Children from about eight years, and adults new to flying, want a palm-size quadcopter for the living room. They will fly it into walls, drop it and pick it up with the rotors turning, so it needs a cage around all four rotors. They must be able to tell its nose in a dim room, switch it on without tools, and charge it from the lead in the box.

The range's 2.4 GHz handset and 5 V USB lead already exist. The lead ends in a keyed plug with two pins at 1.25 mm pitch, rated 1 A. The toy carries no payload and is used in dry rooms at 5 to 35 °C.

The maker is a toy firm with moulding, press, printing, circuit-board and hand-assembly lines. Nearby suppliers offer sheet-metal work, castings, turned and wire parts, rubber, foam, composites, motors of all kinds, batteries and fasteners.

| Target | Value |
|---|---|
| Yearly volume | 100,000 |
| Size over everything | at most 85 × 75 × 32 mm |
| Flying mass | aim 23 g, limit 30 g |
| Supply and mean power in flight | 3.7 V, 15 W |
| Flight on one charge | 4 minutes (0.067 h) |
| Full-throttle lift, battery low | at least 1.25 × weight |
| Recharge | within 90 minutes |
| Radio range, open air | 40 m |
| Openings in the cage | must not pass a 10 mm probe |
| Falls | 2 m onto a hard floor, and flies again |
| Jammed rotor | power off within 0.5 s |
| Factory cost without handset and lead | at most US$8 |

The designer's answer:

**What the brief asks of the air and the battery**

Four minutes at 15 W is 1 Wh, or about 270 mAh at 3.7 V. I take a 280 mAh lithium polymer cell of 7.5 g. Emptied in four minutes, it gives 4.2 A.

Four rotors of 27 mm sweep 2,290 mm². At the 30 g limit, ideal hover power is T^1.5/√(2ρA) = 0.294^1.5/√(2 × 1.2 × 0.00229) = 2.2 W. Small blades, a cage and small motors waste most of the supply, but 15 W leaves room for that.

A fall from 2 m gives a 28.6 g craft 0.56 J. The shells must flex and the cell must not hammer the electronics.

**A flat cage, smaller than the limit**

A ring around each rotor would be lighter, but leaves the blades open from above and below. I enclose all four rotors in one flat cage with a lattice on both faces.

A 73 × 85 mm cage would use up the size limit and has a quarter more plan area than 66 × 75. Rotors of 30 mm would then save 10 % of ideal hover power. One extra gram of cage takes back about 5 %, and the larger blades load the motors more. I keep the smaller cage.

The rotors stand 33.6 mm apart fore and aft and 42 mm across. That leaves 15 mm between left and right discs for a spine 10.5 mm wide, with 2.25 mm of air on each side.

The lattice bars are 0.8 mm wide and run parallel to the rotor diagonals. A circle of 7.9 mm fits between them. Every rotor lies under a crossing, so the pods below hang from nodes.

Top bars only 0.8 mm deep would bend onto a hub at about 1 N, and a tight grip over a rotor would rub on it. So ridges 0.7 mm wide at the foot and 4 mm high stand on them. At six times the depth and a mean width of 0.66 mm, the bars are 6³ × 0.66/0.8 = 178 times as stiff. Ends that hinge in the thin rim could take back a factor of four, which leaves about 45 N. I take a child's firm pinch as 40 N.

The ridges also put the blades 6.8 mm below the surface instead of 2.8 mm. The round end of a 10 mm finger dips 2 mm between them before its flesh gives.

**The cell stands on edge**

A flat pouch of this capacity, about 20 × 28 × 7 mm, would put its corners 11.4 mm from the rotor axes, 2 mm inside the discs and in their downwash. A 9 × 18 × 24 mm pouch on edge has its nearest corner 17 mm from an axis. It hangs in a bay below the spine, whose four corners are hollowed around the rotors.

The stack sets the height: cell from 4.1 to 22.1 mm, a 1 mm cushioned gap, the board to 23.9 mm and the cage's roof at 27.3 mm. The ridges on top reach 31.3 mm.

**Direct drive with brushed motors**

Brushless motors would last longer, but each needs a three-phase driver, which the US$8 aim does not allow. Gears would suit larger rotors than fit here. I use 6 × 15 mm coreless brushed motors with the propellers pressed on their 0.8 mm shafts. Each motor then needs one transistor and a diode.

At 22,000 rpm per volt the motor gives 0.43 mN m per ampere, so 1.2 A gives 0.5 mN m. I estimate that hover needs 0.33 mN m at 38,700 rpm: 1.8 V of back voltage and 0.7 V across 0.85 Ω, which a 3.7 V cell covers. Four motors at 1.2 A and 0.08 A of logic draw 4.9 A. The cell is good for 20 × 0.28 = 5.6 A.

The bearings are the motor's own. Two motors are made for each direction. Pips on the anticlockwise propellers and on their pods show the assembler which belong together.

Thrust pulls the propeller off its shaft. The hub sits 1.1 mm under the lattice and takes 3.6 mm of shaft, so a hub that creeps is stopped with 2.5 mm still in its bore.

**Two nylon shells without slides in the moulds**

At 100,000 a year both shells are injection moulded. ABS is stiffer and stays truer to size, but PA6 flows more easily into 0.8 mm bars and bends further before it breaks. The rim is 0.7 mm thick, and the housing's floor and roof are 0.6 mm.

A deep shell with a flat lid would make the sixteen side windows closed holes, which need a slide on each of the four sides. I put the seam at 22.3 mm, through every window, so each half moulds as an open notch, drafted 3°. Both moulds open in a straight line.

The lower shell carries the pods and the bay. In each pod, four crush ribs on 5.8 mm grip the 6 mm can and stop it at their feet. Sloping ribs and a deep arm brace the pod.

Snap hooks would save screws, but a thin rim can spring open in a crash. Twelve 1.4 × 4 mm screws enter from below and form 3.1 mm of thread in the upper shell. Spigots at the screws locate the seam.

**Wires, board and aerial**

Each motor's two leads leave its lower end, rise in a duct beside the can and run along a slotted arm under two hooks. The mould reaches the hooks' undersides through the slots. The leads enter the housing through open notches, so they are laid in, not threaded. Tongues on the upper shell close these notches.

The leads end in keyed plugs on one 0.8 mm FR4 board of four layers, two of them planes for ground and motor current. The 29 mm wire aerial, near a quarter wave at 2.4 GHz, stands in the nose forward of the planes. A resistor under each motor transistor lets the controller limit current and detect a jam.

A 3 mm red lamp behind a clear lens marks the nose. The switch lever and charging socket are in the tail.

Charging at 0.26 A takes 65 minutes plus the final taper. Charging in half an hour would need 0.56 A and waste (5 − 3) × 0.56 = 1.1 W in the closed spine on an empty cell. At 0.26 A it is 0.5 W.

**Building it and opening it again**

1. Press the motors into the lower shell and lay their leads under the hooks.
2. Stand the cell in its bay and stick on two die-cut foam cushions.
3. Solder the switch, sockets, lamp and aerial to the board away from the cell, then push on the lens.
4. Lower the board, drive its two screws, and plug in the motors, then the cell.
5. Press on the propellers, fit the upper shell, drive the twelve screws from below and stick on the foam feet.

A motor or cell can be replaced by reversing this. There is no battery door, which saves a part but makes a cell change a bench job.

**Check against the brief**

- Volume: not shown. The made parts are moulded, die cut or made on the board line; mould cavities and assembly hours for 100,000 a year are still to be worked out.
- Size: met. 75 mm wide, 68 mm from lens to switch lever, 31.3 mm high: inside 85 × 75 × 32 mm with the width along the 85.
- Mass: the 23 g aim is missed. I estimate 28.6 g, only 1.4 g inside the 30 g limit, so the first craft must be weighed. The ridges on top are 2.4 g of it. The shells must lose weight, or the buyer be asked whether 28.6 g will do.
- Supply: met at 3.7 V. The 15 W mean is to be tested.
- Flight time: to be tested. An estimated 3.2 A in hover gives 5.2 minutes to an empty cell, but steady full throttle at 4.5 A gives only 3.7.
- Lift with a low battery: to be tested. I estimate 1.28 times the weight at 3.5 V, before the ridges' own drag and by a method that flatters small blades. That is a thin margin: without the ridges' weight it would be 1.4. Both losses must be worked out before moulds are cut; if they take the last 2 %, it needs lighter shells or stronger motors. The blades are up to about 0.75 mm thick so that they mould well, which costs lift.
- Recharge: to be tested, since the taper comes on top of the 65 minutes. The charger chip will run hot on an empty cell.
- Rooms at 5 to 35 °C: not shown. The charger's heat at 35 °C and the cell's voltage sag at 5 °C need calculating.
- Range: to be tested. The aerial's tuning coil needs trimming on the first boards.
- 10 mm probe: met with the cage unloaded. The lattice passes 7.9 mm and the windows are 9.2 × 7.4 mm. Under load it is to be tested. I estimate that the ridged top bars bear about 45 N before they touch a hub, but the rim's own sag comes on top. Children will pick it up with the rotors turning, and a fingertip pushed hard between the bars is squeezed in deeper than 2 mm and may still reach a blade. From below the blades are only about 4 mm away, behind bars that are mostly 0.8 mm deep, so the test must press there too. Before release the test must show that a child's firm grip brings neither the lattice onto a hub nor a fingertip onto a blade. The sag of the rim and of the lower bars under 40 N comes first, and whichever gives too much must be made deeper.
- Falls: to be tested. The ridges make the top flex less, so its bars and screw bosses need a strain estimate for the 0.56 J.
- Jammed rotor: to be tested. The circuit senses it and the cut-off is set at 0.2 s, but this depends on firmware still to be written.
- Cost: not costed. Brushed direct drive, moulds without slides, one board and no battery door serve it, but parts and labour must be priced against the US$8.
- Switch, lead and nose: the first two are met by a lever 1.7 mm out of the tail and a keyed two-pin socket at 1.25 mm pitch. The nose lamp is to be tried in a dim room.

design.py (build123d, millimetres) builds the pieces and their assembly, and ends with product, the parts list, where each made piece names the folder of its shop programs. Its other words: bodies: what moves as one, the first standing still; joins: how the copies of a body hold; joints: a tree, each at 0 in the pose drawn; holds_by: the pair that keeps a setting, or hand, or load; stops: copies that meet at the end of a range; cables: drawn only; order: each copy with the way it comes from, and how far; show: about six seconds of the product at work; yearly: how many are made in a year; spec: the ratings, loads, sizes and flows of such a product; drives: what moves each axis; balances: it walks, flies, swims or balances. Part 1 of 2:

FILE: design.py
import functools
import math

from build123d import *


# Cage: two moulded shells that meet at the seam
LENGTH, WIDTH, CORNER_R = 66, 75, 9.5
BOTTOM, SEAM, TOP = 16.5, 22.3, 27.3
WALL, RIM_T = 0.8, 0.7
DECK, CEILING = BOTTOM + WALL, TOP - WALL  # inner faces of the two lattices
FLANGE, EDGE_R = 1.7, 0.5
INSIDE_R = 0.3  # where walls meet floors
DRAFT, RIB_DRAFT, LEAST_DRAFT, SHUT_DRAFT, LEAD_ANGLE = 1, 0.75, 0.55, 3, 40
UP, DOWN = 1, -1
QUADRANTS = [(1, 1), (1, -1), (-1, -1), (-1, 1)]  # front left, front right, rear right, rear left

# Rim windows
WINDOW_W, WINDOW_R, WINDOW_LOW, WINDOW_HIGH = 9.2, 1.7, 18.6, 26
WINDOW_PITCH, FRONT_WINDOW_Y = 14.5, 12.7

# Lattice: bars parallel to the rotor diagonals, with a rotor over every third node
NODE_X, NODE_Y = 5.6, 7
BAR_W, BAR_R, NODE_R = 0.8, 0.35, 0.4
RIDGE_W, RIDGE_H, RIDGE_R, RIDGE_SLOPE = 0.7, 4, 0.2, 20  # ridges on the top bars keep a grip off the hubs and blades
BAR_ANGLE = math.degrees(math.atan2(NODE_Y, NODE_X))
ROTOR_X, ROTOR_Y = 3 * NODE_X, 3 * NODE_Y
ARM = math.hypot(ROTOR_X, ROTOR_Y)
ARM_ANGLES = [math.degrees(math.atan2(j * NODE_Y, i * NODE_X)) for i, j in QUADRANTS]

# Housing: the spine and its waist between the four rotor wells
SPINE_W, WELL_X, WELL_R = 10.5, 17, 15.25
WELL_Y = SPINE_W / 2 + WELL_R
WING_Y, WING_R = 18.3, 1.4
ROOM_Y = {UP: 15.2, DOWN: 14.2}  # hollow as far as each shell's inner bosses
HOUSING_WALL, PLATE_R = 0.7, 0.3
PLATE_T = 0.6  # the housing's floor and roof, the arms' floors and the rim's flanges
FLOOR, ROOF = BOTTOM + PLATE_T, TOP - PLATE_T
PLATE = {UP: ROOF, DOWN: FLOOR}
TONGUE_W, TONGUE_TIP_W, TONGUE_LOW, TONGUE_PLAY = 9, 4, 18.3, 0.2
LAMP_X, LAMP_SLOT_W, LAMP_SLOT_LOW = 15.4, 1.8, 19.8

# Battery bay: half sizes at its top and at its sole
BAY_LOW, BAY_WALL, BAY_EDGE_R = 3.5, 0.6, 0.5
BAY_KNEE = 10  # from here up its wall thickens to the housing's
BAY_TOP = (15, 14.6, WELL_X, WELL_Y, WELL_R)  # half length, half width; centre and radius of the hollowed corners
BAY_SOLE = (14.1, 14.1, 17.9, 20.2, 16.3)
DIMPLE_D, DIMPLE_DEPTH = 2, 0.1

# Motor pods, their ribs and arms
PAD_D, PAD_T = 8.2, 2
POD_FOOT_D, POD_FOOT_R, POD_TOP = 8, 0.2, 18
COLLAR_D = 10.2
BORE_D, LEDGE_D, LEAD_IN = 6.8, 5, 0.3  # for a 6 mm coreless motor
SEAT_D, GRIP_W, GRIP_LEAD, GRIP_ANGLES = 5.8, 0.4, 3, (60, 158, -158, -60)  # straight crush ribs hold the can; two fence the leads into the duct
SOLE_T, SOLE_HOLE = 0.6, 4.8  # the ring that carries the pad; the ribs' feet stand on it and stop the can
SLOT_W, SLOT_HIGH, SLOT_ANGLES = 1.8, 5.8, (0, 105, -105)
RIB_W, RIB_LOW, RIB_L = 0.7, 13, 16
ARM_W, ARM_LOW, ARM_ROOT = 2.9, 11.9, 11
BRIDGE_H = 0.3
DUCT_OUT, DUCT_IN = 5.4, 4.8  # from the rotor's axis
DUCT_W, CHANNEL_W, CHANNEL_MOUTH = 1.8, 1.7, 9.5  # way of the motor leads, at the seam's height
ARM_SLOTS, ARM_SLOT_W = [(13, 16), (18.4, 21.4)], 1.6
HOOK_LOW, HOOK_L, HOOK_TIP, HOOK_GAP = 14.3, 1.8, 0.5, 0.5  # a hook over each slot keeps the leads down
PIP_D, PIP_H, PIP_R = 0.8, 0.25, 4.7  # pips mark the anticlockwise propellers and their pods

# Screws and bosses
SCREW_D, SCREW_L, SCREW_PITCH, HEAD_D, HEAD_H = 1.4, 4, 0.5, 2.3, 0.9
PILOT_D, CLEAR_D, COUNTERBORE_D, SCREW_SEAT = 1.1, 1.6, 2.6, 20.6
LOWER_BOSS_D, UPPER_BOSS_D = 4, 2.9
TIE_W = 2  # webs join the upper bosses fully to the walls beside them
SPIGOT_D, SPIGOT_H, SPIGOT_PLAY = 2.4, 0.8, 0.2  # each screw draws a spigot onto its socket's floor
SCREW_INSET = 2.1
CORNER_SCREW, END_SCREW_Y, WING_SCREW_Y = (28.3, 33.6), 6.5, 16.1
CASE_SCREWS = [
    *[(0, j * WING_SCREW_Y) for j in (1, -1)],
    *[(0, j * (WIDTH / 2 - SCREW_INSET)) for j in (1, -1)],
    *[(i * (LENGTH / 2 - SCREW_INSET), j * END_SCREW_Y) for i, j in QUADRANTS],
    *[(i * CORNER_SCREW[0], j * CORNER_SCREW[1]) for i, j in QUADRANTS],
]
BOARD_SCREWS = [(18.5, 0), (-18.5, 0)]
BUMP_D, BUMP_H = 3.4, 1.2  # closed ends of the board's bosses, under the spine
BOARD_BOSS_D, BOARD_PILOT_LOW = 3, 16.2

# Motor: coreless 6 x 15
MOTOR_D, MOTOR_L, MOTOR_FACE = 6, 15, 19
MOTOR_END = MOTOR_FACE - MOTOR_L
NOSE_D, NOSE_H, CAP_RECESS = 2.2, 0.5, 0.4
SHAFT_D, SHAFT_OUT = 0.8, 4.5
MOTOR_RPM, MOTOR_TORQUE = 80000, 0.0005  # free speed at 3.7 V, and N m at the 1.2 A that the board allows

# Propeller, from the underside of its hub
HUB_Z, HUB_D, HUB_H = 19.9, 2.8, 5.5
NUB_D, NUB_H = 1.8, 0.6
HUB_BORE_D, HUB_GRIP_D, HUB_BORE_L = 0.85, 0.75, MOTOR_FACE + SHAFT_OUT - HUB_Z  # three flats in the bore crush on the 0.8 shaft
BLADES = 3
BLADE_OUTLINE = [(0.7, 1, 0), (13.1, 2.4, 1.5), (13.6, -1.2, 1.3), (6.8, -5.4, 2.5), (0.7, -0.8, 0)]  # along, across, corner radius
BLADE_Z, BLADE_CAMBER = 3.7, 0.02  # the middle sheet sags by so much times the square of the way across
BLADE_TWIST = (-0.5, 32), (15, 16)  # radius and angle at root and tip
# Radius, trailing edge, leading edge and thickness: at its thickest each section is the least wall that PP fills
BLADE_SECTIONS = [(0.5, -1.2, 1.2, 0.85), (3.8, -3.4, 1.5, 0.85), (7.1, -5.2, 1.9, 0.85), (10.4, -3.7, 2.3, 0.8), (13.7, -1.6, 2.6, 0.7)]
AEROFOIL, BLADE_EDGE = [(0, 0), (0.25, 0.85), (0.6, 1), (0.9, 0.6), (1, 0)], 0.25  # share of the chord from the trailing edge, share of the swell
CLOCKWISE, ANTICLOCKWISE = -1, 1
HANDS = [CLOCKWISE, ANTICLOCKWISE, CLOCKWISE, ANTICLOCKWISE]
PROPELLER_ANGLES = [92, 345, 92, 350]

# Lens and head lamp
LENS_D, LENS_PLAY, LENS_CROWN = 8, 0.1, 0.3
LENS_FLANGE_W, LENS_FLANGE_T, LENS_FLANGE_R = 8.6, 1, 0.5
LENS_TUBE_D, LENS_TUBE_L = 5.1, 3.3
LENS_NECK = WALL + LENS_PLAY
LENS_BACK = LENGTH / 2 - LENS_NECK - LENS_FLANGE_T
LENS_RIB_GAP, LENS_RIB_T = 5.8, 1  # ribs of both shells behind the flange take a knock on the lens
LED_D, LED_H, LED_FLANGE_D, LED_FLANGE_T, LED_LEG, LED_PITCH, LED_HOLE = 3, 5.2, 3.8, 1, 0.5, 2.54, 0.9  # T-1 lamp
LED_GAP, LED_LEG_L = 0.5, 3.3  # the lens stays clear of its flange and tip; its legs are bent up into the board
LED_X = LENS_BACK - LENS_TUBE_L - LED_GAP - LED_FLANGE_T

# Cell, standing on edge in the bay with its protection board to the rear
CELL_L, CELL_T, CELL_H, CELL_X = 24, 9, 18, 0.8
GUARD_L, GUARD_W, GUARD_H, GUARD_LOW = 2, 6.5, 11, 1.5
CELL_Z = BAY_LOW + BAY_WALL
CUSHION_L, CUSHION_W, CUSHION_T, CUSHION_R, CUSHION_GAP = 4, 5, 1.5, 1, 1
CUSHIONS = [(3.9, 0), (-3.9, 0)]  # each lies straight under a rib of the upper shell

# Flight board
BOARD_T, BOARD_INSET = 0.8, 1  # from the housing's outer face
BOARD_Z = CELL_Z + CELL_H + CUSHION_GAP
BOARD_TOP = BOARD_Z + BOARD_T
BOARD_NOSE, BOARD_TAIL, BOARD_WING = 24.5, -31.8, 13.2
BOARD_R = 0.7
HOLD_T, HOLD_L, REST_T, REST_Y = 0.7, 4.5, 1, 12.2  # ribs that hold it from above, and rests under its wings
AERIAL_X, AERIAL_TURN, AERIAL_END, AERIAL_Y = 17.1, 29.3, 21.3, 2.9  # a quarter wave at 2.4 GHz, hooked forward of the board's planes
AERIAL_D, AERIAL_HOLE, AERIAL_RISE, AERIAL_BEND = 0.5, 0.7, 1.7, 1

# Keyed plugs of the motors and the cell, Pico-EZmate size: pressed in from above, with the leads lying flat
HEADER_L, HEADER_H, HEADER_PITCH, HEADER_SIDE, HEADER_WALL, HEADER_FLOOR = 4.5, 1.55, 1.2, 1.5, 0.5, 0.3
PLUG_GRIP = 0.04
MOTOR_WAYS, MOTOR_HEADER = 2, (3.1, 6)
CELL_WAYS, CELL_HEADER = 3, (-13.05, -1.45)
MOTOR_WIRE, CELL_WIRE, WIRE_BEND = 0.5, 0.8, 3.2  # bend radius in diameters
MOTOR_NOTCH, MOTOR_NOTCH_W, CELL_NOTCH_Y, CELL_NOTCH_W = (6.5, 5.1), 2.8, 2.5, 3.6  # the leads come up past the board's edge
RISER_R = 8.9  # where the motor leads stand in the bay

# Tail: slide switch over the board, charging socket and charge lamp under it
SWITCH_L, SWITCH_W, SWITCH_H, SWITCH_X = 6.7, 2.7, 1.4, -30.3  # MSK-12 size
SWITCH_PINS, SWITCH_PIN_L, SWITCH_PIN_W, SWITCH_PIN_T = (-2.25, 0.75, 2.25), 0.9, 0.4, 0.15
SWITCH_TABS = [(i * 0.6, j * 3.5) for i, j in QUADRANTS]  # soldered feet of its cover
PEG_D, PEG_L, PEG_Y, PEG_HOLE = 0.75, 0.5, 1.5, 0.9  # its two pegs in the board
LEVER_W, LEVER_T, LEVER_OUT, LEVER_TRAVEL = 1.4, 0.8, 3, 1.5
SOCKET_W, SOCKET_L, SOCKET_H, SOCKET_X = 4.2, 5.5, 3.4, -33.8  # two-pin header, 1.25 mm pitch
SOCKET_PITCH, SOCKET_PIN, SOCKET_PIN_X, SOCKET_HOLE = 1.25, 0.32, -27, 0.55
STOP_TOP, STOP_PLAY = BOARD_Z - SOCKET_H + 1.3, 0.1  # rib that takes the plug's push; the board is set against it on its screws
PORT_PLAY = 0.2
PORT_W = SOCKET_W + 3 * PORT_PLAY
CHARGE_LAMP_Y, CHARGE_WINDOW_W = -3.1, 1.1


def level(z, way=UP):
    """The horizontal plane at z, facing up or down."""
    return Plane((0, 0, z), x_dir=(1, 0, 0), z_dir=(0, 0, way))


def slope(angle):
    return math.tan(math.radians(angle))


def polar(angle, along, across=0, z=0):
    """A point so far along the ray at that angle, and so far to its left."""
    return tuple(Vector(along, across, z).rotate(Axis.Z, angle))


def face_of(side):
    return TOP if side == UP else BOTTOM


def end_face(body, side):
    """The highest or the lowest face."""
    return body.faces().sort_by(Axis.Z)[-1 if side == UP else 0]


def post(d, start, end, draft=DRAFT):
    """A round boss or core pin that narrows from start to end."""
    with BuildPart() as cone:
        with BuildSketch(level(start, UP if end > start else DOWN)):
            Circle(d / 2)
        extrude(amount=abs(end - start), taper=draft)
    return cone.part


def pilot(mouth, end):
    """The hole in which a screw forms its thread, at its size halfway down."""
    return post(PILOT_D + abs(end - mouth) * slope(RIB_DRAFT), mouth, end, RIB_DRAFT)


def web(x0, x1, width, start, end, draft=DRAFT, radius=0):
    """A rib or core blade along x that narrows from start to end."""
    with BuildPart() as prism:
        with BuildSketch(level(start, UP if end > start else DOWN)) as plan:
            with Locations(((x0 + x1) / 2, 0)):
                Rectangle(x1 - x0, width)
            if radius:
                fillet(plan.vertices(), radius)
        extrude(amount=abs(end - start), taper=draft)
    return prism.part


def notch(width, end, radius):
    """Outline of an opening that is widest at the seam and reaches up or down to end."""
    half = width / 2 - abs(end - SEAM) * slope(SHUT_DRAFT)
    with BuildSketch() as outline:
        corners = [(-width / 2, SEAM), (width / 2, SEAM), (half, end), (-half, end)]
        Polygon(*(corners if end > SEAM else corners[::-1]), align=None)
        fillet([v for v in outline.vertices() if abs(v.Y - end) < 0.01], radius)
    return outline.sketch


@functools.cache
def cage_body(side):
    """The space that one shell's rim encloses."""
    with BuildPart() as body:
        add(web(-LENGTH / 2, LENGTH / 2, WIDTH, SEAM, face_of(side), radius=CORNER_R))
        fillet(end_face(body, side).edges(), EDGE_R)
    return body.part


def windows(side):
    """One shell's half of the sixteen windows, in pairs straight through the cage."""
    window = notch(WINDOW_W, WINDOW_HIGH if side == UP else WINDOW_LOW, WINDOW_R)
    with BuildPart() as lengthwise:
        with BuildSketch(Plane.YZ):
            with Locations(*[(j * (FRONT_WINDOW_Y + k * WINDOW_PITCH), 0) for j in (1, -1) for k in (0, 1)]):
                add(window)
        extrude(amount=LENGTH, both=True)
    with BuildPart() as crosswise:
        with BuildSketch(Plane.XZ):
            with GridLocations(WINDOW_PITCH, 0, 4, 1):
                add(window)
        extrude(amount=WIDTH, both=True)
    return lengthwise.part, crosswise.part


def make_rim(side):
    """Half of the rim, with its flange and its windows."""
    with BuildPart() as room:
        add(web(RIM_T - LENGTH / 2, LENGTH / 2 - RIM_T, WIDTH - 2 * RIM_T, SEAM, PLATE[side], radius=CORNER_R - RIM_T))
        fillet(end_face(room, side).edges(), INSIDE_R)
    with BuildPart() as rim:
        add(cage_body(side))
        add(room.part, mode=Mode.SUBTRACT)
        with BuildSketch(level(SEAM, side)):
            RectangleRounded(LENGTH - 2 * FLANGE, WIDTH - 2 * FLANGE, CORNER_R - FLANGE)
        extrude(amount=TOP - BOTTOM, mode=Mode.SUBTRACT)
        for row in windows(side):
            add(row, mode=Mode.SUBTRACT)
    return rim.part


@functools.cache
def make_lattice():
    """Two crossing sets of round-backed bars, standing on z = 0."""
    columns, rows = math.ceil(LENGTH / 2 / NODE_X), math.ceil(WIDTH / 2 / NODE_Y) - 1
    half_x = NODE_X - BAR_W / 2 / math.sin(math.radians(BAR_ANGLE))
    half_y = half_x * NODE_Y / NODE_X
    with BuildSketch() as diamond:
        Polygon((half_x, 0), (0, half_y), (-half_x, 0), (0, -half_y))
        fillet(diamond.vertices(), NODE_R)
    with BuildSketch() as housing:  # the bars end in its walls
        Rectangle(LENGTH, 2 * WING_SCREW_Y)
        add(wells(HOUSING_WALL - PLATE_R / 2), mode=Mode.SUBTRACT)
    with BuildPart() as lattice:
        with BuildSketch():
            Rectangle(2 * (columns + 2) * NODE_X, 2 * (rows + 2) * NODE_Y)
            with Locations(*[(i * NODE_X, j * NODE_Y) for i in range(columns + 1) for j in range(rows + 1) if (i + j) % 2]):
                add(diamond.sketch, mode=Mode.SUBTRACT)
        extrude(amount=WALL)
        fillet([edge for opening in end_face(lattice, UP).inner_wires() for edge in opening.edges()], BAR_R)
        with BuildSketch(level(-WALL)):
            RectangleRounded(LENGTH - 2 * RIM_T, WIDTH - 2 * RIM_T, CORNER_R - RIM_T)
            Rectangle(LENGTH, WIDTH, align=Align.MIN, mode=Mode.INTERSECT)
            add(housing.sketch, mode=Mode.SUBTRACT)
        extrude(amount=3 * WALL, mode=Mode.INTERSECT)
        mirror(about=Plane.XZ)
        mirror(about=Plane.YZ)
    return lattice.part


def make_ridges():
    """Ridges along the backs of the top bars. They cross the housing's waist and slope down to the spine and the rim."""
    low, high = CEILING + WALL / 2, TOP + RIDGE_H
    columns, rows = math.ceil(LENGTH / 2 / NODE_X), math.ceil(WIDTH / 2 / NODE_Y)
    half_x = NODE_X - (RIDGE_W / 2 - (high - low) * slope(LEAST_DRAFT)) / math.sin(math.radians(BAR_ANGLE))
    half_y = half_x * NODE_Y / NODE_X
    with BuildSketch() as diamond:
        Polygon((half_x, 0), (0, half_y), (-half_x, 0), (0, -half_y))
        fillet(diamond.vertices(), NODE_R)
    with BuildPart() as ridges:
        with BuildSketch(level(low)):
            Rectangle(2 * LENGTH, 2 * WIDTH)
        extrude(amount=high - low)
        with BuildSketch(level(high)):
            with Locations(*[(i * NODE_X, j * NODE_Y) for i in range(-columns, columns + 1) for j in range(rows + 1) if (i + j) % 2]):
                add(diamond.sketch)
        extrude(amount=CEILING - high, taper=LEAST_DRAFT, mode=Mode.SUBTRACT)
        fillet([edge for opening in end_face(ridges, UP).inner_wires() for edge in opening.edges()], RIDGE_R)
        with BuildSketch(Plane.YZ):
            inner, crest = SPINE_W / 2 - HOUSING_WALL, high + WALL
            Polygon((inner, CEILING), (WIDTH, CEILING), (WIDTH, crest), (inner + (crest - CEILING) * slope(RIDGE_SLOPE), crest), align=None)
        extrude(amount=LENGTH, both=True, mode=Mode.INTERSECT)
        add(web(RIM_T - LENGTH / 2, LENGTH / 2 - RIM_T, WIDTH - 2 * RIM_T, CEILING, crest, RIDGE_SLOPE, CORNER_R - RIM_T), mode=Mode.INTERSECT)
        mirror(about=Plane.XZ)
    return ridges.part


def wells(grow):
    """Plan of the four rotor wells, which open outward."""
    with BuildSketch() as plan:
        with GridLocations(2 * WELL_X + LENGTH, 2 * WELL_Y + WIDTH, 2, 2):
            RectangleRounded(LENGTH + 2 * (WELL_R + grow), WIDTH + 2 * (WELL_R + grow), WELL_R + grow)
    return plan.sketch


def make_housing(side):
    """Half of the housing: a deck, and walls that thin toward the seam."""
    deck = face_of(side) - side * WALL
    height = abs(deck - SEAM)
    with BuildPart() as room:
        add(web(WALL - LENGTH / 2, LENGTH / 2 - WALL, 2 * ROOM_Y[side], SEAM, PLATE[side]))
        extrude(level(PLATE[side], -side) * wells(HOUSING_WALL), amount=abs(PLATE[side] - SEAM), taper=LEAST_DRAFT, mode=Mode.SUBTRACT)
        if side == UP:
            fillet(end_face(room, side).edges(), INSIDE_R)
    with BuildPart() as housing:
        add(web(WALL / 2 - LENGTH / 2, LENGTH / 2 - WALL / 2, 2 * WING_Y, deck, SEAM, RIB_DRAFT))
        extrude(level(SEAM, side) * wells(height * slope(LEAST_DRAFT)), amount=height, taper=LEAST_DRAFT, mode=Mode.SUBTRACT)
        fillet([e for e in housing.edges() if abs(e.center().Y) > WING_Y - 0.5 and abs(e.tangent_at().Z) > 0.9], WING_R)
        extrude(end_face(housing, side), amount=WALL)
        if side == UP:
            fillet(housing.edges().group_by(Axis.Z)[-1], PLATE_R)
        add(room.part, mode=Mode.SUBTRACT)
    return housing.part


def tongue_outline(play=0):
    """A wedge across the housing's wall, over the arm that runs along +x."""
    with BuildPart() as wedge:
        with BuildSketch(Plane.YZ.offset(RISER_R)):
            wide, tip = TONGUE_W / 2 + play, TONGUE_TIP_W / 2 + play
            root = wide + (TOP - SEAM) * slope(SHUT_DRAFT)
            Polygon((-root, TOP), (-wide, SEAM), (-tip, TONGUE_LOW - play), (tip, TONGUE_LOW - play), (wide, SEAM), (root, TOP), align=None)
        extrude(amount=ARM_SLOTS[0][0] - RISER_R + WALL)
    return wedge.part


def make_tongues():
    """Thicker strips of the upper walls run on past the seam and close the notches through which the motor leads are laid."""
    root, tip = ((CEILING - z) * slope(LEAST_DRAFT) for z in (SEAM, TONGUE_LOW))
    with BuildPart() as ring:
        with BuildSketch(Plane.XZ):
            inner, outer = WELL_R, WELL_R + WALL
            Polygon((inner + PLATE_R, ROOF), (inner + PLATE_R, SEAM), (inner + root, SEAM), (inner + tip, TONGUE_LOW), (outer - tip, TONGUE_LOW), (outer, ROOF), align=None)
        revolve(axis=Axis.Z)
    with BuildPart() as tongues:
        with Locations((WELL_X, WELL_Y)):
            add(ring.part)
        add(tongue_outline(), rotation=(0, 0, BAR_ANGLE), mode=Mode.INTERSECT)
        mirror(about=Plane.XZ)
        mirror(about=Plane.YZ)
    return tongues.part


def make_lens_seat():
    with BuildPart() as seat:
        with BuildSketch(Plane.YZ.offset(LENS_BACK)):
            with Locations((0, SEAM)):
                Circle(LENS_D / 2)
        extrude(amount=LENS_FLANGE_T + 2 * LENS_NECK)
    return seat.part


def make_lens_ribs(side):
    """Two ribs behind the lens's flange, chamfered to lead it in."""
    with BuildPart() as rib:
        add(web(LENS_RIB_GAP / 2, SPINE_W / 2 - LENS_PLAY, LENS_RIB_T, PLATE[side], SEAM, RIB_DRAFT))
        chamfer(end_face(rib, -side).edges().filter_by(Axis.X), LEAD_IN)
    return [Location((LENS_BACK - LENS_PLAY / 2 - LENS_RIB_T / 2, 0), turn) * rib.part for turn in (90, -90)]


def make_tail_port(width, end, y=0):
    with BuildPart() as port:
        with BuildSketch(Plane.YZ.offset(-LENGTH / 2 - WALL)):
            with Locations((y, 0)):
                add(notch(width, end, PORT_PLAY))
        extrude(amount=FLANGE + WALL)
    return port.part


def make_ties():
    """Webs from the upper bosses into the rim, under its flange; at the spine's ends they fill the corner to its wall."""
    reach, half = SCREW_INSET - RIM_T / 2, TIE_W / 2
    outward = math.degrees(math.atan2(CORNER_SCREW[1] - WIDTH / 2 + CORNER_R, CORNER_SCREW[0] - LENGTH / 2 + CORNER_R))
    spine = (SPINE_W - HOUSING_WALL) / 2 - END_SCREW_Y
    with BuildPart() as ties:
        with Locations(Location((0, WIDTH / 2 - SCREW_INSET), 90), Location(CORNER_SCREW, outward)):
            add(web(0, reach, TIE_W, ROOF, SEAM, RIB_DRAFT))
        with BuildSketch(level(CEILING)) as corner:
            with Locations((LENGTH / 2 - SCREW_INSET, END_SCREW_Y)):
                Polygon((-half, spine), (reach, spine), (reach, half), (0, half), (-half, 0), align=None)
        extrude(corner.sketch, amount=SEAM - CEILING, taper=RIB_DRAFT)
        extrude(corner.sketch, amount=TOP - CEILING, taper=SHUT_DRAFT)
        mirror(about=Plane.XZ)
        mirror(about=Plane.YZ)
    return ties.part


def make_upper_shell():
    with BuildPart() as shell:
        add([make_rim(UP), make_housing(UP)])
        with Locations(*CASE_SCREWS):
            add([post(UPPER_BOSS_D, CEILING, SEAM, RIB_DRAFT), post(UPPER_BOSS_D, CEILING, TOP, SHUT_DRAFT)])
        add(make_ties())
        add(cage_body(UP), mode=Mode.INTERSECT)

        # Spigots and tongues locate it on the lower shell
        add(make_tongues())
        with Locations(*CASE_SCREWS):
            add(post(SPIGOT_D, SEAM, SEAM - SPIGOT_H, SHUT_DRAFT))
            add(pilot(SEAM - SPIGOT_H, CEILING), mode=Mode.SUBTRACT)

        # Lens seat; openings for the switch lever, the charging socket and the charge lamp
        add(make_lens_seat(), mode=Mode.SUBTRACT)
        add(make_tail_port(LEVER_W + LEVER_TRAVEL + 4 * PORT_PLAY, BOARD_TOP + SWITCH_H + PORT_PLAY), mode=Mode.SUBTRACT)
        add(make_tail_port(PORT_W, BOARD_Z + PORT_PLAY), mode=Mode.SUBTRACT)
        add(make_tail_port(CHARGE_WINDOW_W, BOARD_Z + PORT_PLAY, CHARGE_LAMP_Y - CHARGE_WINDOW_W / 2), mode=Mode.SUBTRACT)

        # Ribs behind the lens, on the board over the cell's cushions and over the rests, and on the switch; lattice and its ridges
        add(make_lens_ribs(UP))
        with Locations(*[Location(at, 90) for at in CUSHIONS]):
            add(web(-HOLD_L / 2, HOLD_L / 2, HOLD_T, ROOF, BOARD_TOP, RIB_DRAFT))
        with Locations(Rot(0, 0, 90), Rot(0, 0, -90)):
            add(web(REST_Y, ROOM_Y[UP], HOLD_T, ROOF, BOARD_TOP, RIB_DRAFT))
        with Locations(Location((SWITCH_X, 0), 90)):
            add(web(-HOLD_L / 2, HOLD_L / 2, HOLD_T, ROOF, BOARD_TOP + SWITCH_H, RIB_DRAFT))
        with Locations(level(CEILING)):
            add(make_lattice())
        add(make_ridges())
    return shell.part


def bay_section(z, inset=0):
    """The bay's outline at that height, so far inside its outer face."""
    share = min(1, (z - BAY_LOW) / (BOTTOM - BAY_LOW))
    half_length, half_width, x, y, radius = (sole + share * (top - sole) for sole, top in zip(BAY_SOLE, BAY_TOP))
    with BuildSketch(level(z)) as outline:
        Rectangle(2 * (half_length - inset), 2 * (half_width - inset))
        with GridLocations(2 * x, 2 * y, 2, 2):
            Circle(radius + inset, mode=Mode.SUBTRACT)
    return outline.sketch


def make_bay():
    with BuildPart() as bay:
        loft([bay_section(BAY_LOW), bay_section(BOTTOM)], ruled=True)
        fillet([e for e in bay.edges() if e.center().Z < BOTTOM - WALL], BAY_EDGE_R)
        with Locations((0, 0, BAY_LOW)):
            Cone(DIMPLE_D / 2, DIMPLE_D / 4, DIMPLE_DEPTH, align=(Align.CENTER, Align.CENTER, Align.MIN), mode=Mode.SUBTRACT)
    return bay.part


@functools.cache
def bay_room():
    with BuildPart() as room:
        loft([bay_section(CELL_Z, BAY_WALL), bay_section(BAY_KNEE, BAY_WALL), bay_section(FLOOR, HOUSING_WALL)], ruled=True)
        fillet(end_face(room, DOWN).edges(), INSIDE_R)
    return room.part


def pod_slots():
    """The arched slots through the foot of the pod on the +x arm."""
    with BuildPart() as slot:
        with BuildSketch(Plane.YZ.offset(LEDGE_D / 2 - WALL)) as arch:
            Trapezoid(SLOT_W + 2 * PAD_T * slope(DRAFT), SLOT_HIGH, 90 - DRAFT, align=(Align.CENTER, Align.MIN))
            fillet(arch.vertices().group_by(Axis.Y)[-1], SLOT_W / 3)
        extrude(amount=POD_FOOT_D / 2)
    return [Location((ARM, 0), turn) * slot.part for turn in SLOT_ANGLES]


def arm_slots():
    """The slots under the +x arm, through which the mould reaches the undersides of the hooks."""
    return [web(start, end, ARM_SLOT_W, ARM_LOW, HOOK_LOW, RIB_DRAFT) for start, end in ARM_SLOTS]


def make_pod():
    """One motor pod with its collar, lead duct and arm, along +x."""
    with BuildPart() as leg:
        add(post(POD_FOOT_D + 2 * (BOTTOM - PAD_T) * slope(RIB_DRAFT), BOTTOM, PAD_T, RIB_DRAFT))
        fillet(end_face(leg, DOWN).edges(), POD_FOOT_R)
    with BuildPart() as pod:
        with Locations((ARM, 0)):
            add(leg.part)
            add(post(COLLAR_D, DECK, BOTTOM, SHUT_DRAFT))
            add(post(POD_FOOT_D + 2 * LEAD_IN, DECK, POD_TOP, SHUT_DRAFT))
        add(web(ARM_ROOT, ARM, ARM_W, DECK, ARM_LOW, LEAST_DRAFT))
        add(web(ARM_SLOTS[0][1], ARM_SLOTS[1][0], ARM_W, ARM_LOW + PLATE_T, ARM_LOW - BRIDGE_H, SHUT_DRAFT))
        add(web(ARM - DUCT_OUT, ARM, ARM_W, DECK, PAD_T, LEAST_DRAFT))
        add(pod_slots(), mode=Mode.SUBTRACT)
    return pod.part


def make_hook():
    """Stands out from the channel's left wall; the leads are pressed down its slope and past its tip."""
    wall, tip = CHANNEL_W / 2, HOOK_GAP + (SEAM - HOOK_LOW) * slope(RIB_DRAFT) - CHANNEL_W / 2
    top = HOOK_LOW + HOOK_TIP + (wall - tip) * slope(LEAD_ANGLE)
    with BuildPart() as hook:
        with BuildSketch(Plane.YZ):
            Polygon((tip, HOOK_LOW), (wall, HOOK_LOW), (wall, top), (tip + HOOK_TIP * slope(SHUT_DRAFT), HOOK_LOW + HOOK_TIP), align=None)
        extrude(amount=HOOK_L / 2, both=True)
        add(web(-HOOK_L / 2, HOOK_L / 2, ARM_W, HOOK_LOW, DECK, SHUT_DRAFT), mode=Mode.INTERSECT)
    return hook.part


def make_rib():
    """A rib under a lattice bar, deepest at the pod and running out toward the rim."""
    with BuildPart() as rib:
        add(web(0, RIB_L + WALL, RIB_W, DECK, RIB_LOW, LEAST_DRAFT))
        with BuildSketch(Plane.XZ):
            Polygon((0, RIB_LOW), (POD_FOOT_D / 2, RIB_LOW), (RIB_L, BOTTOM), (RIB_L, DECK), (0, DECK), align=None)
        extrude(amount=RIB_W, both=True, mode=Mode.INTERSECT)
    return rib.part


@functools.cache
def pod_room():
    """The motor's bore with its stepped crush ribs, and the way of its leads up the duct, along the arm and into the bay."""
    sole = PAD_T + SOLE_T
    with BuildPart() as grip:
        with BuildSketch(Plane.XZ):
            toe, crest, root = LEDGE_D / 2, SEAT_D / 2, BORE_D / 2 + LEAD_IN
            Polygon((toe, sole), (root, sole), (root, BOTTOM), (crest, BOTTOM - GRIP_LEAD), (crest, MOTOR_END),
                    (toe + (MOTOR_END - sole) * slope(SHUT_DRAFT), MOTOR_END), align=None)
        extrude(amount=GRIP_W, both=True)
        add(web(0, BORE_D, GRIP_W + 2 * (BOTTOM - sole) * slope(LEAST_DRAFT), sole, BOTTOM, LEAST_DRAFT), mode=Mode.INTERSECT)
    with BuildPart() as seat:
        with BuildSketch(Plane.XZ):
            hole, bore = SOLE_HOLE / 2, BORE_D / 2
            mouth = bore + (POD_TOP - LEAD_IN - sole) * slope(RIB_DRAFT)
            Polygon((0, PAD_T), (hole - SOLE_T * slope(SHUT_DRAFT), PAD_T), (hole, sole), (bore, sole),
                    (mouth, POD_TOP - LEAD_IN), (mouth + LEAD_IN, POD_TOP), (0, POD_TOP), align=None)
        revolve(axis=Axis.Z)
        with Locations(*[Rot(0, 0, angle) for angle in GRIP_ANGLES]):
            add(grip.part, mode=Mode.SUBTRACT)
    with BuildPart() as room:
        with Locations((ARM, 0)):
            add(seat.part)
        add(web(ARM - DUCT_IN, ARM, DUCT_W, SEAM, PAD_T, LEAST_DRAFT))
        add(web(ARM - DUCT_OUT, ARM, ARM_W, POD_TOP, POD_TOP - 3 * LEAD_IN, LEAD_ANGLE))  # funnel for the leads
        add(web(CHANNEL_MOUTH, ARM, CHANNEL_W, SEAM, ARM_LOW + PLATE_T, RIB_DRAFT))
        with Locations(*[Location((sum(slot) / 2, 0), turn) for slot, turn in zip(ARM_SLOTS, (0, 180))]):
            add(make_hook(), mode=Mode.SUBTRACT)
    return room.part


@functools.cache
def counterbore():
    with BuildPart() as pin:
        add(post(COUNTERBORE_D + 2 * (SCREW_SEAT - BOTTOM) * slope(RIB_DRAFT), BOTTOM, SCREW_SEAT, RIB_DRAFT))
        add(post(CLEAR_D, SCREW_SEAT, SEAM - SPIGOT_H))
    return pin.part


def make_bump():
    with BuildPart() as bump:
        with BuildSketch(Plane.XZ):
            with BuildLine():
                TangentArc((0, BOTTOM - BUMP_H), (BUMP_D / 2, BOTTOM), tangent=(1, 0))
                Polyline((BUMP_D / 2, BOTTOM), (0, BOTTOM), (0, BOTTOM - BUMP_H))
            make_face()
        revolve(axis=Axis.Z)
    return bump.part


def make_rest():
    """A rib up the bay's side wall, drawn along +x, on which a wing of the board lies."""
    foot, head = BAY_SOLE[1] - BAY_WALL / 2, BAY_TOP[1] - BAY_WALL / 2
    with BuildPart() as rest:
        add(web(REST_Y, WING_Y, REST_T, CELL_Z, BOARD_Z, LEAST_DRAFT))
        with BuildSketch(Plane.XZ):
            Polygon((0, CELL_Z), (foot, CELL_Z), (head, BOTTOM), (head - (BOARD_Z - BOTTOM) * slope(LEAST_DRAFT), BOARD_Z), (0, BOARD_Z), align=None)
        extrude(amount=REST_T, both=True, mode=Mode.INTERSECT)
    return rest.part


ARMS = [Rot(0, 0, angle) for angle in ARM_ANGLES]
ROTORS = [(i * ROTOR_X, j * ROTOR_Y) for i, j in QUADRANTS]


def pockets():
    """All that is hollowed into the lower shell from above, below its deck."""
    return [bay_room(), *[arm * pod_room() for arm in ARMS], *[Pos(at) * pilot(BOARD_Z, BOARD_PILOT_LOW) for at in BOARD_SCREWS]]


def counterbores():
    return [Pos(at) * counterbore() for at in CASE_SCREWS]


def make_lower_shell():
    with BuildPart() as shell:
        add([make_rim(DOWN), make_housing(DOWN)])
        with Locations(*CASE_SCREWS):
            add([post(LOWER_BOSS_D, DECK, SEAM, RIB_DRAFT), post(LOWER_BOSS_D, DECK, BOTTOM, SHUT_DRAFT)])
        add(cage_body(DOWN), mode=Mode.INTERSECT)

        # Sockets for the upper shell's spigots, notches for its tongues, lens seat, charging port and lamp slots
        with Locations(*CASE_SCREWS):
            add(post(SPIGOT_D + SPIGOT_PLAY, SEAM, SEAM - SPIGOT_H, SHUT_DRAFT), mode=Mode.SUBTRACT)
        with Locations(*ARMS):
            add(tongue_outline(TONGUE_PLAY), mode=Mode.SUBTRACT)
        add([make_lens_seat(), make_tail_port(PORT_W, BOARD_Z - SOCKET_H - PORT_PLAY)], mode=Mode.SUBTRACT)
        with BuildSketch(Plane.XZ):
            with GridLocations(2 * LAMP_X, 0, 2, 1):
                add(notch(LAMP_SLOT_W, LAMP_SLOT_LOW, LAMP_SLOT_W / 4))
        extrude(amount=SPINE_W, both=True, mode=Mode.SUBTRACT)

        # Ribs behind the lens's flange and the socket; board bosses, whose pilot holes end in the bumps
        add(make_lens_ribs(DOWN))
        with Locations(Location((SOCKET_X + SOCKET_L + STOP_PLAY + WALL / 2, 0), 90)):
            add(web((WALL - SPINE_W) / 2, (SPINE_W - WALL) / 2, WALL, FLOOR, STOP_TOP, RIB_DRAFT))
        with Locations(*BOARD_SCREWS):
            add([post(BOARD_BOSS_D, FLOOR, BOARD_Z), make_bump()])

        # Bay, pods, ribs and lattice, then the rooms in them
        add(make_bay())
        with Locations(*ARMS):
            add(make_pod())
        with Locations(*[Location(at, turn) for at, angle in zip(ROTORS, ARM_ANGLES) for turn in (angle, -angle, 180 - angle)]):
            add(make_rib())
        with Locations(level(DECK, DOWN)):
            add(make_lattice())
        add(pockets() + counterbores(), mode=Mode.SUBTRACT)
        with Locations(*ARMS):
            add(arm_slots(), mode=Mode.SUBTRACT)

        # Rests for the board; pips on the collars of the anticlockwise pods
        with Locations(Rot(0, 0, 90), Rot(0, 0, -90)):
            add(make_rest())
        with Locations(*[polar(angle, ARM + PIP_R) for angle, hand in zip(ARM_ANGLES, HANDS) if hand == ANTICLOCKWISE]):
            add(post(PIP_D, DECK, DECK + 2 * PIP_H, SHUT_DRAFT))
    return shell.part


def blade_height(radius, across):
    """Height of the cambered and twisted middle sheet of an anticlockwise blade along +x."""
    (root, steep), (tip, flat) = BLADE_TWIST
    pitch = slope(steep) + (slope(flat) - slope(steep)) * (radius - root) / (tip - root)
    return BLADE_Z + pitch * across - BLADE_CAMBER * across**2


def blade_stock():
    """A loft through the aerofoil sections, a little wider than the blade's outline."""
    with BuildPart() as stock:
        for radius, trailing, leading, thickness in BLADE_SECTIONS:
            stations = [(trailing + share * (leading - trailing), BLADE_EDGE + swell * (thickness - BLADE_EDGE)) for share, swell in AEROFOIL]
            back, face = ([(y, blade_height(radius, y) + side * t / 2) for y, t in stations] for side in (UP, DOWN))
            with BuildSketch(Plane.YZ.offset(radius)):
                with BuildLine():
                    Spline(*face)
                    Line(face[-1], back[-1])
                    Spline(*back[::-1])
                    Line(back[0], face[0])
                make_face()
        loft()
    return stock.part


def make_propeller(hand):
    with BuildPart() as blade:
        with BuildSketch(level(-HUB_H)) as plan:
            Polygon(*[(x, y) for x, y, _ in BLADE_OUTLINE[::-1]], align=None)
            for x, y, radius in BLADE_OUTLINE:
                if radius:
                    fillet(plan.vertices().sort_by_distance((x, y, 0))[0], radius)
        extrude(amount=3 * HUB_H)
        add(blade_stock(), mode=Mode.INTERSECT)
        if hand == CLOCKWISE:
            mirror(about=Plane.XZ, mode=Mode.REPLACE)
        else:
            with Locations((PIP_R, 0)):
                add(post(PIP_D, BLADE_Z, BLADE_Z + 3 * PIP_H, SHUT_DRAFT))
    with BuildPart() as propeller:
        with PolarLocations(0, BLADES):
            add(blade.part)
        add([post(HUB_D, BLADE_Z, 0), post(HUB_D, BLADE_Z, HUB_H - NUB_H), post(NUB_D, HUB_H - NUB_H, HUB_H, SHUT_DRAFT)])
        fillet(propeller.edges().group_by(Axis.Z)[-1], NUB_H / 2)
        with BuildSketch():
            Circle(HUB_BORE_D / 2)
            RegularPolygon(HUB_GRIP_D / 2, BLADES, major_radius=False, mode=Mode.INTERSECT)
        extrude(amount=HUB_BORE_L, mode=Mode.SUBTRACT)
        add(post(HUB_BORE_D + LEAD_IN, 0, LEAD_IN, LEAD_ANGLE), mode=Mode.SUBTRACT)
    return propeller.part


def make_clockwise_propeller():
    return make_propeller(CLOCKWISE)


def make_anticlockwise_propeller():
    return make_propeller(ANTICLOCKWISE)


def make_lens():
    """Axis along z, from the back of the flange outward; the lamp sits in the tube behind."""
    with BuildPart() as lens:
        with BuildSketch():
            RectangleRounded(LENS_D - LENS_PLAY, LENS_FLANGE_W, LENS_FLANGE_R)
        extrude(amount=LENS_FLANGE_T)
        chamfer(end_face(lens, DOWN).edges(), LEAD_IN)
        with BuildSketch(Plane.XZ):
            with BuildLine():
                rim, front = LENS_D / 2 - LENS_PLAY, LENS_FLANGE_T + LENS_NECK
                TangentArc((0, front + LENS_CROWN), (rim, front), tangent=(1, 0))
                Polyline((rim, front), (rim, LENS_FLANGE_T), (0, LENS_FLANGE_T), (0, front + LENS_CROWN))
            make_face()
        revolve(axis=Axis.Z)
        add(post(LENS_TUBE_D + 2 * LENS_TUBE_L * slope(DRAFT), 0, -LENS_TUBE_L))
        add(post(LED_D + 2 * LENS_PLAY, -LENS_TUBE_L, LED_X + LED_H + LED_GAP - LENS_BACK, RIB_DRAFT), mode=Mode.SUBTRACT)
        add(post(LED_D + 2 * (LENS_PLAY + LEAD_IN), -LENS_TUBE_L, 2 * LEAD_IN - LENS_TUBE_L, LEAD_ANGLE), mode=Mode.SUBTRACT)
    return lens.part


def make_foot_pad():
    with BuildPart() as pad:
        with BuildSketch():
            Circle(PAD_D / 2)
        extrude(amount=PAD_T)
    return pad.part


def make_cell_cushion():
    with BuildPart() as cushion:
        with BuildSketch():
            RectangleRounded(CUSHION_L, CUSHION_W, CUSHION_R)
        extrude(amount=CUSHION_T)
    return cushion.part


MOTOR_HEADERS = [Location((i * MOTOR_HEADER[0], j * MOTOR_HEADER[1], BOARD_TOP), 0 if i > 0 else 180) for i, j in QUADRANTS]
CELL_HEADER_PLACE = Location((*CELL_HEADER, BOARD_TOP), 90)
AERIAL_PADS = [(AERIAL_X, -AERIAL_Y), (AERIAL_END, AERIAL_Y)]
LED_PINS = [(LED_X - LED_LEG_L, j * LED_PITCH / 2) for j in (-1, 1)]
SOCKET_PINS = [(SOCKET_PIN_X, j * SOCKET_PITCH / 2) for j in (1, -1)]
SWITCH_PEGS = [(SWITCH_X, j * PEG_Y) for j in (1, -1)]


def board_outline():
    with BuildSketch() as outline:
        with Locations(((BOARD_NOSE + BOARD_TAIL) / 2, 0)):
            Rectangle(BOARD_NOSE - BOARD_TAIL, 2 * BOARD_WING)
        add(wells(BOARD_INSET), mode=Mode.SUBTRACT)
        with Locations(*[Location((i * MOTOR_NOTCH[0], j * MOTOR_NOTCH[1]), angle) for (i, j), angle in zip(QUADRANTS, ARM_ANGLES)]):
            Rectangle(SPINE_W, MOTOR_NOTCH_W, align=(Align.MIN, Align.CENTER), mode=Mode.SUBTRACT)
        with Locations((CELL_HEADER[0], CELL_NOTCH_Y)):
            Rectangle(CELL_NOTCH_W, SPINE_W, align=(Align.CENTER, Align.MIN), mode=Mode.SUBTRACT)
        fillet([v for v in outline.vertices() if abs(abs(v.X) - WELL_X) > 1], BOARD_R)
    return outline.sketch


def make_flight_board():
    with BuildPart() as board:
        with BuildSketch():
            add(board_outline())
            for d, places in ((CLEAR_D, BOARD_SCREWS), (PEG_HOLE, SWITCH_PEGS), (SOCKET_HOLE, SOCKET_PINS), (AERIAL_HOLE, AERIAL_PADS), (LED_HOLE, LED_PINS)):
                with Locations(*places):
                    Circle(d / 2, mode=Mode.SUBTRACT)
        extrude(amount=BOARD_T)
    return board.part


# Bought parts

STANDING = (Align.CENTER, Align.CENTER, Align.MIN)
HANGING = (Align.CENTER, Align.CENTER, Align.MAX)


def make_motor_can():
    """Front face on z = 0. The coil, magnet, bushes and brushes are inside."""
    with BuildPart() as can:
        Cylinder(MOTOR_D / 2, MOTOR_L, align=HANGING)
        fillet(can.edges().group_by(Axis.Z)[-1], 0.4)
        Cylinder(NOSE_D / 2, NOSE_H, align=STANDING)
        with Locations((0, 0, -MOTOR_L)):
            Cylinder(MOTOR_D / 2 - 0.5, CAP_RECESS, align=STANDING, mode=Mode.SUBTRACT)  # the brush cap lies inside the rim
        with PolarLocations(MOTOR_D * 0.3, 3, 90):
            Hole(0.35, 0.6)  # vent dimples
        with Locations((0, 0, NOSE_H)):
            Hole(SHAFT_D / 2 + 0.03, MOTOR_L - 1.5)
    return can.part


def make_motor_shaft():
    with BuildPart() as shaft:
        with Locations((0, 0, SHAFT_OUT)):
            Cylinder(SHAFT_D / 2, SHAFT_OUT + MOTOR_L - 3, align=HANGING)
        chamfer(shaft.edges().group_by(Axis.Z)[-1], 0.1)
    return shaft.part


def make_cell():
    """A foil pouch on edge, with its protection board taped to the -x end, beyond the pouch's own length."""
    with BuildPart() as cell:
        Box(CELL_L, CELL_T, CELL_H, align=STANDING)
        fillet(cell.edges().filter_by(Axis.X), CELL_T / 4)
        fillet(cell.faces().sort_by(Axis.X)[-1].edges(), CELL_T / 6)
        with Locations((-(CELL_L + GUARD_L) / 2, 0, GUARD_LOW)):
            Box(GUARD_L, GUARD_W, GUARD_H, align=STANDING)
        fillet(cell.faces().sort_by(Axis.X)[0].edges(), GUARD_L / 4)
    return cell.part


def header_width(ways):
    return (ways - 1) * HEADER_PITCH + 2 * HEADER_SIDE


def make_plug(ways, grip=PLUG_GRIP):
    """Lies in its header with its leads toward +x. Its shoulders take their pull, and one cut corner keys it."""
    width = header_width(ways) - 2 * HEADER_WALL + grip
    with BuildPart() as plug:
        with BuildSketch(level(HEADER_FLOOR)) as plan:
            Rectangle(HEADER_L - 2 * HEADER_WALL, width)
            chamfer(plan.vertices().group_by(Axis.X)[0].sort_by(Axis.Y)[0], HEADER_WALL)
            Rectangle(HEADER_L / 2, width - HEADER_WALL / 2, align=(Align.MIN, Align.CENTER))
        extrude(amount=HEADER_H - HEADER_FLOOR)
    return plug.part


def make_header(ways):
    """Stands on the board at z = 0, open upward and toward +x."""
    with BuildPart() as header:
        Box(HEADER_L, header_width(ways), HEADER_H, align=STANDING)
        add(make_plug(ways, 0), mode=Mode.SUBTRACT)
        with Locations((-HEADER_L / 2, 0)), GridLocations(0, HEADER_PITCH, 1, ways):
            Box(HEADER_WALL, HEADER_FLOOR, HEADER_FLOOR / 2, align=STANDING)  # solder tails
    return header.part


def make_motor_socket():
    return make_header(MOTOR_WAYS)


def make_motor_plug():
    return make_plug(MOTOR_WAYS)


def make_cell_socket():
    return make_header(CELL_WAYS)


def make_cell_plug():
    return make_plug(CELL_WAYS)


def make_head_lamp():
    """Axis along z; its legs are bent toward -x."""
    with BuildPart() as lamp:
        Cylinder(LED_FLANGE_D / 2, LED_FLANGE_T, align=STANDING)
        Cylinder(LED_D / 2, LED_H - LED_D / 2, align=STANDING)
        with Locations((0, 0, LED_H - LED_D / 2)):
            Sphere(LED_D / 2)
        for _, y in LED_PINS:
            with BuildLine(Plane.XZ.offset(y)):
                FilletPolyline((0, 0), (0, -LED_LEG_L), (SEAM - BOARD_TOP - LED_LEG, -LED_LEG_L), radius=LED_LEG)
            with BuildSketch():
                with Locations((0, -y)):
                    Rectangle(LED_LEG, LED_LEG)
            sweep()
    return lamp.part


def make_switch_body():
    """Lies on the board at z = 0, with its lever toward -x and its pins toward +x."""
    with BuildPart() as body:
        Box(SWITCH_W, SWITCH_L, SWITCH_H, align=STANDING)
        with Locations((-SWITCH_W / 2, 0, SWITCH_H / 2)):
            Box(SWITCH_W, LEVER_W + LEVER_TRAVEL, LEVER_T + 0.1, mode=Mode.SUBTRACT)
        with Locations(*[((SWITCH_W + SWITCH_PIN_L) / 2, y) for y in SWITCH_PINS]):
            Box(SWITCH_PIN_L, SWITCH_PIN_W, SWITCH_PIN_T, align=STANDING)
        with Locations(*SWITCH_TABS):
            Box(SWITCH_PIN_W, SWITCH_PIN_W, SWITCH_PIN_T, align=STANDING)
        with GridLocations(0, 2 * PEG_Y, 1, 2):
            Cylinder(PEG_D / 2, PEG_L, align=HANGING)
    return body.part


def make_switch_lever():
    with BuildPart() as lever:
        with Locations((-0.05, 0, SWITCH_H / 2)):
            Box(SWITCH_W / 2 + LEVER_OUT, LEVER_W, LEVER_T, align=(Align.MAX, Align.CENTER, Align.CENTER))
        fillet(lever.edges().filter_by(Axis.Z).group_by(Axis.X)[0], LEVER_W / 3)
    return lever.part


def make_charging_socket():
    """Hangs under z = 0, with its mouth at x = 0 facing -x."""
    with BuildPart() as socket:
        Box(SOCKET_L, SOCKET_W, SOCKET_H, align=(Align.MIN, Align.CENTER, Align.MAX))
        with Locations((0, 0, -SOCKET_H / 2)):
            Box(2 * (SOCKET_L - 2), SOCKET_W - 1, SOCKET_H - 1.2, mode=Mode.SUBTRACT)
            with Locations((0, 0, -SOCKET_H / 2 + 0.6)):
                Box(2 * (SOCKET_L - 2), SOCKET_PITCH, 0.6, mode=Mode.SUBTRACT)  # keyway
        for x, y in SOCKET_PINS:
            with Locations((x - SOCKET_X, y, -SOCKET_H / 2)):
                Box(x - SOCKET_X - 1, SOCKET_PIN, SOCKET_PIN, align=(Align.MAX, Align.CENTER, Align.CENTER))
                Box(SOCKET_PIN, SOCKET_PIN, SOCKET_H / 2 + BOARD_T + 0.5, align=STANDING)
    return socket.part

def make_aerial():
    """A stiff wire hook that stands in the board at both ends and reaches forward over the lens's tube."""
    (start, right), (end, left) = AERIAL_PADS
    plan = [(start, right), (AERIAL_TURN, right), (AERIAL_TURN, left), (end, left)]
    with BuildPart() as aerial:
        with BuildLine():
            FilletPolyline((start, right, -BOARD_T), *[(x, y, AERIAL_RISE) for x, y in plan], (end, left, -BOARD_T), radius=AERIAL_BEND)
        with BuildSketch(level(-BOARD_T)):
            with Locations((start, right)):
                Circle(AERIAL_D / 2)
        sweep()
    return aerial.part


def make_screw():
    with BuildPart() as screw:
        Cylinder(HEAD_D / 2, HEAD_H, align=STANDING)
        fillet(screw.edges().group_by(Axis.Z)[-1], HEAD_H / 2)
        Cylinder(SCREW_D / 2, SCREW_L, align=HANGING)
        chamfer(screw.edges().group_by(Axis.Z)[0], SCREW_D / 4)
        for plane in (Plane.XZ, Plane.YZ):  # cross recess, PH000
            with BuildSketch(plane):
                Polygon((-0.25, 0.2), (0.25, 0.2), (0.8, HEAD_H), (-0.8, HEAD_H), align=None)
            extrude(amount=0.18, both=True, mode=Mode.SUBTRACT)
    return screw.part


if __name__ == "__main__":
    propellers = {CLOCKWISE: make_clockwise_propeller(), ANTICLOCKWISE: make_anticlockwise_propeller()}
    can, shaft, pad, screw = make_motor_can(), make_motor_shaft(), make_foot_pad(), make_screw()
    socket, plug, cushion = make_motor_socket(), make_motor_plug(), make_cell_cushion()
    motors = [(hand, Location((x, y, MOTOR_FACE))) for (x, y), hand in zip(ROTORS, HANDS)]
    spinning = [(hand, Location((x, y, HUB_Z), angle)) for (x, y), hand, angle in zip(ROTORS, HANDS, PROPELLER_ANGLES)]
    assembly = Compound(children=[
        Location() * make_lower_shell(),  # Lower shell-1
        Location() * make_upper_shell(),  # Upper shell-1
        *[place * can for hand, place in motors if hand == CLOCKWISE],  # Motor can
        *[place * shaft for hand, place in motors if hand == CLOCKWISE],  # Motor shaft
        *[place * can for hand, place in motors if hand == ANTICLOCKWISE],  # Anticlockwise motor can
        *[place * shaft for hand, place in motors if hand == ANTICLOCKWISE],  # Anticlockwise motor shaft
        *[place * propellers[hand] for hand, place in spinning if hand == CLOCKWISE],  # Clockwise propeller
        *[place * propellers[hand] for hand, place in spinning if hand == ANTICLOCKWISE],  # Anticlockwise propeller
        *[Location((x, y, 0)) * pad for x, y in ROTORS],  # Foot pad
        Location((LENS_BACK, 0, SEAM), (0, 90, 0)) * make_lens(),  # Lens-1
        Location((LED_X, 0, SEAM), (0, 90, 0)) * make_head_lamp(),  # Head lamp-1
        Location((0, 0, BOARD_Z)) * make_flight_board(),  # Flight board-1
        Location((SWITCH_X, 0, BOARD_TOP)) * make_switch_body(),  # Switch body-1
        Location((SWITCH_X, -LEVER_TRAVEL / 2, BOARD_TOP)) * make_switch_lever(),  # Switch lever-1
        Location((SOCKET_X, 0, BOARD_Z)) * make_charging_socket(),  # Charging socket-1
        Location((0, 0, BOARD_TOP)) * make_aerial(),  # Aerial-1
        *[place * socket for place in MOTOR_HEADERS],  # Motor socket
        *[place * plug for place in MOTOR_HEADERS],  # Motor plug
        CELL_HEADER_PLACE * make_cell_socket(),  # Cell socket-1
        CELL_HEADER_PLACE * make_cell_plug(),  # Cell plug-1
        Location((CELL_X, 0, CELL_Z)) * make_cell(),  # Cell-1
        *[Location((x, y, BOARD_Z - CUSHION_T)) * cushion for x, y in CUSHIONS],  # Cell cushion
        *[Location((x, y, BOARD_TOP)) * screw for x, y in BOARD_SCREWS],  # Board screw
        *[Location((x, y, SCREW_SEAT), (180, 0, 0)) * screw for x, y in CASE_SCREWS],  # Case screw
    ])

ROTOR_NAMES = ["front left rotor", "front right rotor", "rear right rotor", "rear left rotor"]
PROPELLERS = ["Clockwise propeller-1", "Anticlockwise propeller-1", "Clockwise propeller-2", "Anticlockwise propeller-2"]
CANS = ["Motor can-1", "Anticlockwise motor can-1", "Motor can-2", "Anticlockwise motor can-2"]
SHAFTS = [can.replace("can", "shaft") for can in CANS]
LEAD_COLOURS = {CLOCKWISE: ("red", "blue"), ANTICLOCKWISE: ("white", "black")}  # plus, minus
MOTOR = "coreless motor 6 x 15, shaft 0.8, 3.7 V, 22000 rpm per volt, 0.85 ohm"
MOTORS = {CLOCKWISE: f"{MOTOR}, clockwise (CW), red and blue leads", ANTICLOCKWISE: f"{MOTOR}, anticlockwise (CCW), white and black leads"}
CAN = {"material": "steel, nickel plated", "finish": "nickel", "grams": 1.6}
SHAFT = {"material": "stainless steel", "finish": "steel", "grams": 0.087}
CONNECTOR = {"material": "gold-plated brass contacts in a plastic housing", "finish": "white plastic"}
SWITCH = "slide switch SPDT MSK-12, surface mount with two pegs, right angle, 3 mm lever, 1.5 mm travel, 0.3 A 6 V"
SCREW = {"bought": "thread-forming screw for plastics 1.4 x 4, pan head 2.3, cross recess", "material": "steel", "finish": "blackened steel", "grams": 0.056,
         "threads": [{"male": True, "d": SCREW_D, "pitch": -SCREW_PITCH, "from": [0, 0, 0], "to": [0, 0, -SCREW_L]}]}
RED, BLACK = "#e62a2e plastic", "black plastic"


def copies(name, count):
    return [f"{name}-{n + 1}" for n in range(count)]


SOCKETS, PLUGS = (copies(f"Motor {part}", 4) + [f"Cell {part}-1"] for part in ("socket", "plug"))


def from_plug(header, ways, pin, wire, straight=0):
    """A lead out of that pin of a plug, counted from 0: so far straight on, and round a quarter turn down through the board's notch."""
    bend, y, z = WIRE_BEND * wire, (pin - (ways - 1) / 2) * HEADER_PITCH, (HEADER_H + HEADER_FLOOR) / 2
    flat = [(tuple((header * Pos(HEADER_L / 2 + out, y, z)).position), polar(header.orientation.Z, 1)) for out in sorted({0, straight})]
    return [*flat, (tuple((header * Pos(HEADER_L / 2 + straight + bend, y, z - bend)).position), (0, 0, -1))]


def cable(wire, colour, way):
    return {"d": wire, "finish": f"{colour} plastic", "through": [["frame", at, heading] for at, heading in way]}


def motor_lead(angle, header, pin, colour):
    """From the plug down into the bay, out along the arm under its hooks, down the duct and round to the brush cap."""
    across = (2 * pin - 1) * (MOTOR_WIRE / 2 + 0.02)
    bend, cap, run = 3.6 * MOTOR_WIRE, MOTOR_END + CAP_RECESS, ARM_LOW + PLATE_T + 2 * MOTOR_WIRE
    up, down, outward = (0, 0, 1), (0, 0, -1), polar(angle, 1)
    way = [(RISER_R, run + bend, down), (RISER_R + bend, run, outward), (ARM - 3 * bend, run, outward), (ARM - 2 * bend, run - bend, down),
           (ARM - 2 * bend, cap, down), (ARM - bend, cap - bend, outward), (ARM, cap, up)]
    return cable(MOTOR_WIRE, colour, from_plug(header, MOTOR_WAYS, pin, MOTOR_WIRE) + [(polar(angle, along, across, z), heading) for along, z, heading in way])


def cell_lead(pin, colour):
    """From the plug down to the top of the protection board."""
    end = (CELL_X - (CELL_L + GUARD_L) / 2, (CELL_WAYS - 1 - pin) * HEADER_PITCH, CELL_Z + GUARD_LOW + GUARD_H)
    return cable(CELL_WIRE, colour, from_plug(CELL_HEADER_PLACE, CELL_WAYS, pin, CELL_WIRE, HEADER_WALL) + [(end, (0, 0, -1))])


def spin(*turns):
    """Each rotor so many turns on, in its own direction."""
    return {name: 360 * hand * n for name, hand, n in zip(ROTOR_NAMES, HANDS, turns)}


product = {
    "name": "Caged mini quadcopter",
    "yearly": 100000,
